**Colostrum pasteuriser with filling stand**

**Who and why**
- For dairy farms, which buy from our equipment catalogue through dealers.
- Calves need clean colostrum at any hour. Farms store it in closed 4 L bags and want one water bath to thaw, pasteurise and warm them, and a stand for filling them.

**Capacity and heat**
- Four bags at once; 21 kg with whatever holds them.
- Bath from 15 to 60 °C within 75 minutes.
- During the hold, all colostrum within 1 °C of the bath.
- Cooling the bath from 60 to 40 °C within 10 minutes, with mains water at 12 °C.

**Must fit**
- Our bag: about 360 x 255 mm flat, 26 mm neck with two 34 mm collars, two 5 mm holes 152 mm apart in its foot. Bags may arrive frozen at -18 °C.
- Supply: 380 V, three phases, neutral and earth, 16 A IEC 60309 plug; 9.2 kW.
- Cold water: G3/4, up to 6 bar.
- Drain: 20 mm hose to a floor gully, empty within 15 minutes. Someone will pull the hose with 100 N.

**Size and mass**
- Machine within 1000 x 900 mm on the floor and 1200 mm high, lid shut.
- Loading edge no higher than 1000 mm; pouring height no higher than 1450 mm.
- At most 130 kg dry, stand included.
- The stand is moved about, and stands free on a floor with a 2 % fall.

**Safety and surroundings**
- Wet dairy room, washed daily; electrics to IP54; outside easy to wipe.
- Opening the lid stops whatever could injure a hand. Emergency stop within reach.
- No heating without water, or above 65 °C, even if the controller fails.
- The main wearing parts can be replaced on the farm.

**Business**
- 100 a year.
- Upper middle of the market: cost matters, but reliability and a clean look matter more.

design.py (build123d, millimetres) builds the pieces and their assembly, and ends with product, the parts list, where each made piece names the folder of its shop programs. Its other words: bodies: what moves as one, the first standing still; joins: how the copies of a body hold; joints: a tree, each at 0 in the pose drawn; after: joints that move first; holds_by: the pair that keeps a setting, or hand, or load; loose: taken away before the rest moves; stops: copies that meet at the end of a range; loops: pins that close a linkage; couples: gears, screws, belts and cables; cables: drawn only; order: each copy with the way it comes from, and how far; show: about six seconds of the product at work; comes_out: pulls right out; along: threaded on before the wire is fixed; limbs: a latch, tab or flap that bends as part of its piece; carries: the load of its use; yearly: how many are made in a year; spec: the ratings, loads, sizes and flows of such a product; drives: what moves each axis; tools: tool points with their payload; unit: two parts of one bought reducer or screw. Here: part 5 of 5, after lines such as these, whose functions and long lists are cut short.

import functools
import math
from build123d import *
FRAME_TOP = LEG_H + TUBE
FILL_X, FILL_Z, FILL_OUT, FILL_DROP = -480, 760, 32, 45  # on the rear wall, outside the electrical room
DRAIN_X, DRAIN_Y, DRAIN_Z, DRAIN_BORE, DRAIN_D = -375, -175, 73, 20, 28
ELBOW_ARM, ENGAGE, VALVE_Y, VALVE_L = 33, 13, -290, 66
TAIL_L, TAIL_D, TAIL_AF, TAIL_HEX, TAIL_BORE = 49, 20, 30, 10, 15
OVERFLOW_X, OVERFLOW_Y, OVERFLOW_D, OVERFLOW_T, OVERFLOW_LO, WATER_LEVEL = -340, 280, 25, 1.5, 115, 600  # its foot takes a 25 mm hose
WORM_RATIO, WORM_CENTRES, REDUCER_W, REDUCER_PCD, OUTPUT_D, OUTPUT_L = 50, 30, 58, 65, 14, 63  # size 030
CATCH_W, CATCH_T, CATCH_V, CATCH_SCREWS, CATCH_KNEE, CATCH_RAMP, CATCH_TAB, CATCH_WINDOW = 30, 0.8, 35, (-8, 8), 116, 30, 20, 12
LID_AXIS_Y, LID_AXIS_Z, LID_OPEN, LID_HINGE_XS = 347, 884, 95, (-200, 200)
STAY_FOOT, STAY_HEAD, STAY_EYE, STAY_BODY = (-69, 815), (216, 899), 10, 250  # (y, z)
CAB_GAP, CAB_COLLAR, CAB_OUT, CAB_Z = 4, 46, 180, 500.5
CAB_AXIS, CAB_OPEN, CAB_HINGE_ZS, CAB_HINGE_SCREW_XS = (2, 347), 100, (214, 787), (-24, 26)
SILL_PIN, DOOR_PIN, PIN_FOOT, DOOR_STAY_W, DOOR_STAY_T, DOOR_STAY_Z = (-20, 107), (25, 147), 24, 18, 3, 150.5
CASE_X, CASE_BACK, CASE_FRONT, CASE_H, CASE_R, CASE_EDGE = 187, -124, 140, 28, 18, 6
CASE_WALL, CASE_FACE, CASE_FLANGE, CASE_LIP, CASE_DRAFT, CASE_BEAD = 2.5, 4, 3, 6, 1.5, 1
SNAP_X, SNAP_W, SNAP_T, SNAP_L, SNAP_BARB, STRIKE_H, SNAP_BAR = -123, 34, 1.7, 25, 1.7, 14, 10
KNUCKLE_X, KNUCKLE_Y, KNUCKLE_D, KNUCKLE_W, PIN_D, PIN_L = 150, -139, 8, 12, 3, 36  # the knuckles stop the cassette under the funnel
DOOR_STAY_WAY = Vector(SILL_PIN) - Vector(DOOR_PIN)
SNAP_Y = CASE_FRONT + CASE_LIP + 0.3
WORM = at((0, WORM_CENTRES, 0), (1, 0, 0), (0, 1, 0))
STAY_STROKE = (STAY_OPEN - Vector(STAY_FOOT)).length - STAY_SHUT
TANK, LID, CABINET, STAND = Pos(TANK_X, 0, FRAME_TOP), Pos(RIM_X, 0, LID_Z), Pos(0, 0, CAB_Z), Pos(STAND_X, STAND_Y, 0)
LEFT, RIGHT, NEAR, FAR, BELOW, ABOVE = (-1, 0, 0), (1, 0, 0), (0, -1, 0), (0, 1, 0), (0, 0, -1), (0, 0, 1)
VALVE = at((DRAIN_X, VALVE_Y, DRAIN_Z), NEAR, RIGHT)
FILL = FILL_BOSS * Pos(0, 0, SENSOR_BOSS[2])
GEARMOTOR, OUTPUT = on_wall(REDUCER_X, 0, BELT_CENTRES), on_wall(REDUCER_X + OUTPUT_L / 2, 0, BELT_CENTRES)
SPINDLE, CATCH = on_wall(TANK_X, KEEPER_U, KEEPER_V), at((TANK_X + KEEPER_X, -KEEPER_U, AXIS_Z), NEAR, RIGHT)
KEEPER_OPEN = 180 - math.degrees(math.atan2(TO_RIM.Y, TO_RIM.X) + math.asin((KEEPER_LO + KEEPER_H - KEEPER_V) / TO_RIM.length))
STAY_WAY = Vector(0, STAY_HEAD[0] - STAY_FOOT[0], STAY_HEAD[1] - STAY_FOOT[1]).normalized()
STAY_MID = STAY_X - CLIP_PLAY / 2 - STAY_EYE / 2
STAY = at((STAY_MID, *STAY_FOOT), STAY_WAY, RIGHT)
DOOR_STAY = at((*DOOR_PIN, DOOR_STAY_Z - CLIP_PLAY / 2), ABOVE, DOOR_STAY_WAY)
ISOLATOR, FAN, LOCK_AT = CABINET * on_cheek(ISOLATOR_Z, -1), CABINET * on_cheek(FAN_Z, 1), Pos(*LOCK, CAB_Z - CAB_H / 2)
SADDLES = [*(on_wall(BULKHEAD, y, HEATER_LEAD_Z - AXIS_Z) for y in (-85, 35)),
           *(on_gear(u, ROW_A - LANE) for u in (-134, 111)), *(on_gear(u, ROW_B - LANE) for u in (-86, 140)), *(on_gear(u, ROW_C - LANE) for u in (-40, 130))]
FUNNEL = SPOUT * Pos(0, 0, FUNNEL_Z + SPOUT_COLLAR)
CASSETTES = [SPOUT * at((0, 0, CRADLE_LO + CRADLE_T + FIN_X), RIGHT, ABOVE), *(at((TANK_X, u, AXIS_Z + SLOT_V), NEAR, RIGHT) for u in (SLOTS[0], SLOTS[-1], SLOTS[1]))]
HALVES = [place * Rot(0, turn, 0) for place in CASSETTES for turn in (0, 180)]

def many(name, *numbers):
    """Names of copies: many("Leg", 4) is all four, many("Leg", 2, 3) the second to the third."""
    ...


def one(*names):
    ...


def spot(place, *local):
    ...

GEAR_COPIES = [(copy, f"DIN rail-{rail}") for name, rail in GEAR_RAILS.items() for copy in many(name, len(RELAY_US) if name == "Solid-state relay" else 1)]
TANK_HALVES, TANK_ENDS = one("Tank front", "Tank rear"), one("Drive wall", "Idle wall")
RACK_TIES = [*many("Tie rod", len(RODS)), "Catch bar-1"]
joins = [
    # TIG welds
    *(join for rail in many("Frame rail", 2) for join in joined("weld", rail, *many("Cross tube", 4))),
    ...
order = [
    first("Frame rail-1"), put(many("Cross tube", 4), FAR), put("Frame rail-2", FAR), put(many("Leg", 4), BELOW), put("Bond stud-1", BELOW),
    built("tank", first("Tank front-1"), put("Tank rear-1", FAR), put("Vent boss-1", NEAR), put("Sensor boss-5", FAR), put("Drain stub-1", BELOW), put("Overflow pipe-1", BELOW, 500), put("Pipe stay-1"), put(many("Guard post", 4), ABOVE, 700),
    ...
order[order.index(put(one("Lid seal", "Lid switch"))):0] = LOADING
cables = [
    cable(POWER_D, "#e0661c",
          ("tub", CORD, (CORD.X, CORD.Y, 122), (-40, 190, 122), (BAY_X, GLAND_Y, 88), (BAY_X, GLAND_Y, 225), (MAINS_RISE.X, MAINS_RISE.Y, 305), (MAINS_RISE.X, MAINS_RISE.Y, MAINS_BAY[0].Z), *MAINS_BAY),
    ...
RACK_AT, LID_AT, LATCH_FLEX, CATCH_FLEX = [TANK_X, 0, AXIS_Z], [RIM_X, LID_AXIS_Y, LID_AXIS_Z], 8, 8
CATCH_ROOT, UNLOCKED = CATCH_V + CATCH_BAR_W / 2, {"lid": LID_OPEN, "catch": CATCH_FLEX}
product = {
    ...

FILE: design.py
    "bodies": {
        "tub": ["Tank front-1"],
        "rack": [*one("Drive shaft", "Inner spacer", "Pulley spacer", "Flag", "Pulley key", "Hub key", "Rack pulley", "Rack hub", "Idle stub", "Catch"), *many("Bearing inner ring", 2), *many("Shaft washer", 2),
                 *many("Shaft screw", 2), *many("Rack plate", 2), *many("Guide", 8), *RACK_TIES, *many("Catch screw", 2), *many("Hub bolt", 4), *many("Coupling pin", 4), *many("Coupling ring", 8)],
        "keeper": one("Keeper", "Keeper spindle"),
        # The rack's three cassettes open like the stand's
        **{f"load {k}": [*many("Cassette half", 2 * k + 1, 2 * k + 2), *many("Hinge pin", 2 * k + 1, 2 * k + 2), f"Full bag-{k}"] for k in (1, 2, 3)},
        "output": [*one("Worm wheel", "Output shaft", "Motor pulley"), *many("Output key", 2), *many("Output washer", 2), *many("Output screw", 2)],
        "rotor": one("Motor rotor", "Worm"),
        "lid": [*one("Lid", "Lid liner", "Lid magnet", "Lid handle", "Stay lug", "Lid pin"), "Clip-2", *many("Lid plate", 2), *many("Lid leaf", 2), *many("Lid screw", 4), *many("Hinge nut", 4)],
        "stay rod": ["Gas spring rod-1"],
        "stay cylinder": ["Gas spring cylinder-1"],
        "valve": ["Valve ball-1"],
        "cabinet": [*one("Cabinet", "Lock body", "Lock nut", "Display", "Screen", "Stop collar", "Stop button", "Stop guard", "Light base", "Green lamp", "Red lamp", "Buzzer", "Isolator plate",
                         "Isolator knob", "Isolator switch", "Filter fan", "Exit filter", "Aerial", "Aerial nut", "Electrical plate", "Interface board"),
                    *many("Cable clip", 6, 9), *many("Wire saddle", 3, len(SADDLES)), "Cable bracket-2", *many("Bracket nut", 3, 4), *many("Bracket screw", 3, 4), *many("Cable clamp", 3, 4), "Signal clamp-2",
                    *many("Cabinet leaf", 2), *many("Collar screw", 4),
                    *many("Hinge plate", 3, 4), "Door pin-1", "Clip-4", "Bond stud-2", *many("Striker", 2), *many("Latch screw", 5, 8), *many("Desk nut", 2), *many("Isolator screw", 4), *many("Plate standoff", 4), *many("Standoff screw", 4), *many("DIN rail", 6),
                    *many("Rail screw", 12), *many("Rail nut", 12), *many("Board standoff", 4), *many("Board screw", 4), "Earth stud-2", "Earth lug-2", "Earth nut-2", *(copy for copy, _ in GEAR_COPIES)],
        "door stay": ["Door stay-1"],
        "lock": one("Lock spindle", "Lock hook", "Lock screw"),
        "stand": one("Stand base", "Stand post", "Post cap", "Cradle back", "Cradle floor", "Cradle top", "Lower shelf", "Upper shelf", "Shelf web"),
        "funnel": one("Funnel", "Funnel spout", "Funnel handle"),
        "cassette": one("Cassette half", "Hinge pin", "Empty bag"),
        "cassette cover": ["Cassette half-2", "Hinge pin-2"],
    },
    "joins": joins,
    "joints": [
        {"name": "rack", "type": "hinge", "on": "tub", "moves": "rack", "at": RACK_AT, "axis": RIGHT},
        {"name": "reducer output", "type": "hinge", "on": "tub", "moves": "output", "at": GEARMOTOR.position, "axis": RIGHT},
        {"name": "motor rotor", "type": "hinge", "on": "tub", "moves": "rotor", "at": (GEARMOTOR * WORM).position, "axis": FAR},
        # The shut lid presses its seal with 13 N m; from 33 degrees the gas spring lifts it, and its full length is the stop.
        {"name": "lid", "type": "hinge", "on": "tub", "moves": "lid", "at": LID_AT, "axis": LEFT, "range": [0, LID_OPEN], "holds_by": one("Gas spring rod", "Gas spring cylinder")},
        # One hand pushes the catch's tab and the other folds the keeper back, where it stays; then each cassette lifts out freely.
        {"name": "keeper", "type": "hinge", "on": "rack", "moves": "keeper", "at": SPINDLE.position, "axis": LEFT, "range": [0, KEEPER_OPEN], "after": UNLOCKED, "holds_by": one("Catch", "Keeper")},
        *({"name": f"load {k}", "type": "slide", "on": "rack", "moves": f"load {k}", "at": CASSETTES[k].position, "axis": ABOVE, "range": [0, 540], "comes_out": True,
           "after": {**UNLOCKED, "keeper": KEEPER_OPEN}, "holds_by": "hand"} for k in (1, 2, 3)),
        {"name": "stay swing", "type": "hinge", "on": "tub", "moves": "stay rod", "at": STAY.position, "axis": RIGHT},
        {"name": "stay stroke", "type": "slide", "on": "stay rod", "moves": "stay cylinder", "at": STAY.position, "axis": STAY_WAY, "range": [0, STAY_STROKE]},
        {"name": "drain valve", "type": "hinge", "on": "tub", "moves": "valve", "at": VALVE.position, "axis": BELOW, "range": [0, 90], "holds_by": one("Valve ball", "Valve body")},
        {"name": "lock", "type": "hinge", "on": "cabinet", "moves": "lock", "at": LOCK_AT.position, "axis": BELOW, "range": [0, 90], "holds_by": one("Lock spindle", "Lock body")},
        {"name": "cabinet", "type": "hinge", "on": "tub", "moves": "cabinet", "at": [*CAB_AXIS, CAB_Z], "axis": ABOVE, "range": [0, CAB_OPEN], "after": {"lock": 90}},
        {"name": "door stay", "type": "hinge", "on": "cabinet", "moves": "door stay", "at": DOOR_STAY.position, "axis": ABOVE},
        # The stand is a unit of its own, which may be set down anywhere
        {"name": "stand", "type": "slide", "on": "tub", "moves": "stand", "at": STAND.position, "axis": RIGHT, "range": [0, 300], "loose": True},
        {"name": "funnel", "type": "slide", "on": "stand", "moves": "funnel", "at": FUNNEL.position, "axis": ABOVE, "range": [0, 120], "comes_out": True},
        {"name": "cassette", "type": "slide", "on": "stand", "moves": "cassette", "at": CASSETTES[0].position, "axis": NEAR, "range": [0, 330], "comes_out": True, "after": {"funnel": 40}},
        {"name": "cassette hinge", "type": "hinge", "on": "cassette", "moves": "cassette cover", "at": (CASSETTES[0] * Pos(0, KNUCKLE_Y)).position, "axis": BELOW, "range": [0, 180],
         "after": {"funnel": 40, "cassette": 330, "latch 1": LATCH_FLEX, "latch 2": LATCH_FLEX}, "holds_by": "hand"},
    ],
    "limbs": [*({"name": f"latch {k}", "of": f"Cassette half-{k}", "box": [[SNAP_X - SNAP_W, CASE_FRONT + CASE_LIP - 2, -SNAP_L - 1], [SNAP_X + SNAP_W, SNAP_Y + 2 * SNAP_T, -0.5]],
                 "at": spot(HALVES[k - 1], SNAP_X, SNAP_Y + SNAP_T + 0.3, -0.5), "axis": Plane(HALVES[k - 1]).x_dir, "range": [0, LATCH_FLEX]} for k in (1, 2)),
              {"name": "catch", "of": "Catch-1", "box": [[-CATCH_W, CATCH_ROOT, -1], [CATCH_W, CATCH_KNEE + CATCH_TAB, CATCH_TAB]], "at": spot(CATCH, 0, CATCH_ROOT, CATCH_T), "axis": RIGHT, "range": [0, CATCH_FLEX]}],
    "loops": [{"between": ["stay cylinder", "lid"], "at": [STAY_MID, *STAY_HEAD], "axis": RIGHT},
              {"between": ["door stay", "tub"], "type": "slot", "at": [*SILL_PIN, DOOR_STAY_Z], "axis": ABOVE, "along": DOOR_STAY_WAY.normalized()}],
    "couples": [
        {"follows": "reducer output", "drive": "rack", "between": one("Motor pulley", "Rack pulley"), "belt": "Belt-1"},
        {"follows": "motor rotor", "drive": "reducer output", "ratio": WORM_RATIO, "between": one("Worm", "Worm wheel"), "unit": True},
    ],
    "stops": [{"joint": "lid", "at": LID_OPEN, "between": one("Gas spring rod", "Gas spring cylinder")}, {"joint": "cabinet", "at": CAB_OPEN, "between": one("Door stay", "Sill pin")},
              {"joint": "keeper", "at": KEEPER_OPEN, "between": one("Keeper", "Rim")}],
    # 0.61 N m of the motor x 50 x 2, at 55% in the worm and 97% in the belt; 1400 rpm / 100
    "drives": [{"joint": "rack", "by": one("Motor stator", "Motor rotor"), "rated": 30, "peak": 40, "speed": 84, "brake": True}],
    "tools": [{"on": "Rack plate-1", "at": RACK_AT, "payload_kg": 21}],
    "cables": cables,
    "order": order,
    "show": [{"move": {**UNLOCKED, "funnel": 60}, "seconds": 0.8}, {"move": {"keeper": KEEPER_OPEN, "cassette": 220}, "seconds": 0.6}, {"move": {"load 1": 400}, "seconds": 0.6},
             {"move": {"load 1": 0}, "seconds": 0.5}, {"move": {"keeper": 0}, "seconds": 0.5}, {"move": {"catch": 0}, "seconds": 0.1}, {"light": True, "seconds": 0.1},
             {"move": {"rack": 360}, "seconds": 2.4, "steady": True}, {"move": {"lid": 0, "cassette": 0}, "seconds": 0.7}, {"move": {"funnel": 0, "drain valve": 90}, "seconds": 0.4}],
    "carries": [{"on": TANK_HALVES, "newtons": 1420}, {"on": ["Cradle floor-1"], "newtons": 41}],  # 145 L of water, spread over the floor; 4 L in the stand's bag
    "spec": {
        "grams": 114700,
        "volts": 380, "watts": 9200, "hot": dict.fromkeys(many("Heater", 3), 95),
        "mates": [["Fill valve-1", "G3/4"], ["Valve body-1", "G3/4"]],
        "loads": [{"joint": "rack", "newton_metres": 30}],
        "flows": [
            {"of": "water", "bar": 0.1, "in": [DRAIN_X, DRAIN_Y, FRAME_TOP - 10], "out": spot(VALVE, 0, 0, VALVE_L / 2 + TAIL_L - 5), "open": {"drain valve": 90}, "shut": {"drain valve": 0}, "bore": 14},
            {"of": "water", "bar": 6, "in": spot(FILL, 0, 5 - FILL_DROP, FILL_OUT), "out": spot(FILL, 0, 0, -40), "bore": 8},
            {"of": "water", "bar": 0, "in": [OVERFLOW_X, OVERFLOW_Y, WATER_LEVEL - 10], "out": [OVERFLOW_X, OVERFLOW_Y, OVERFLOW_LO + 10], "bore": 20},
        ],
    },
}
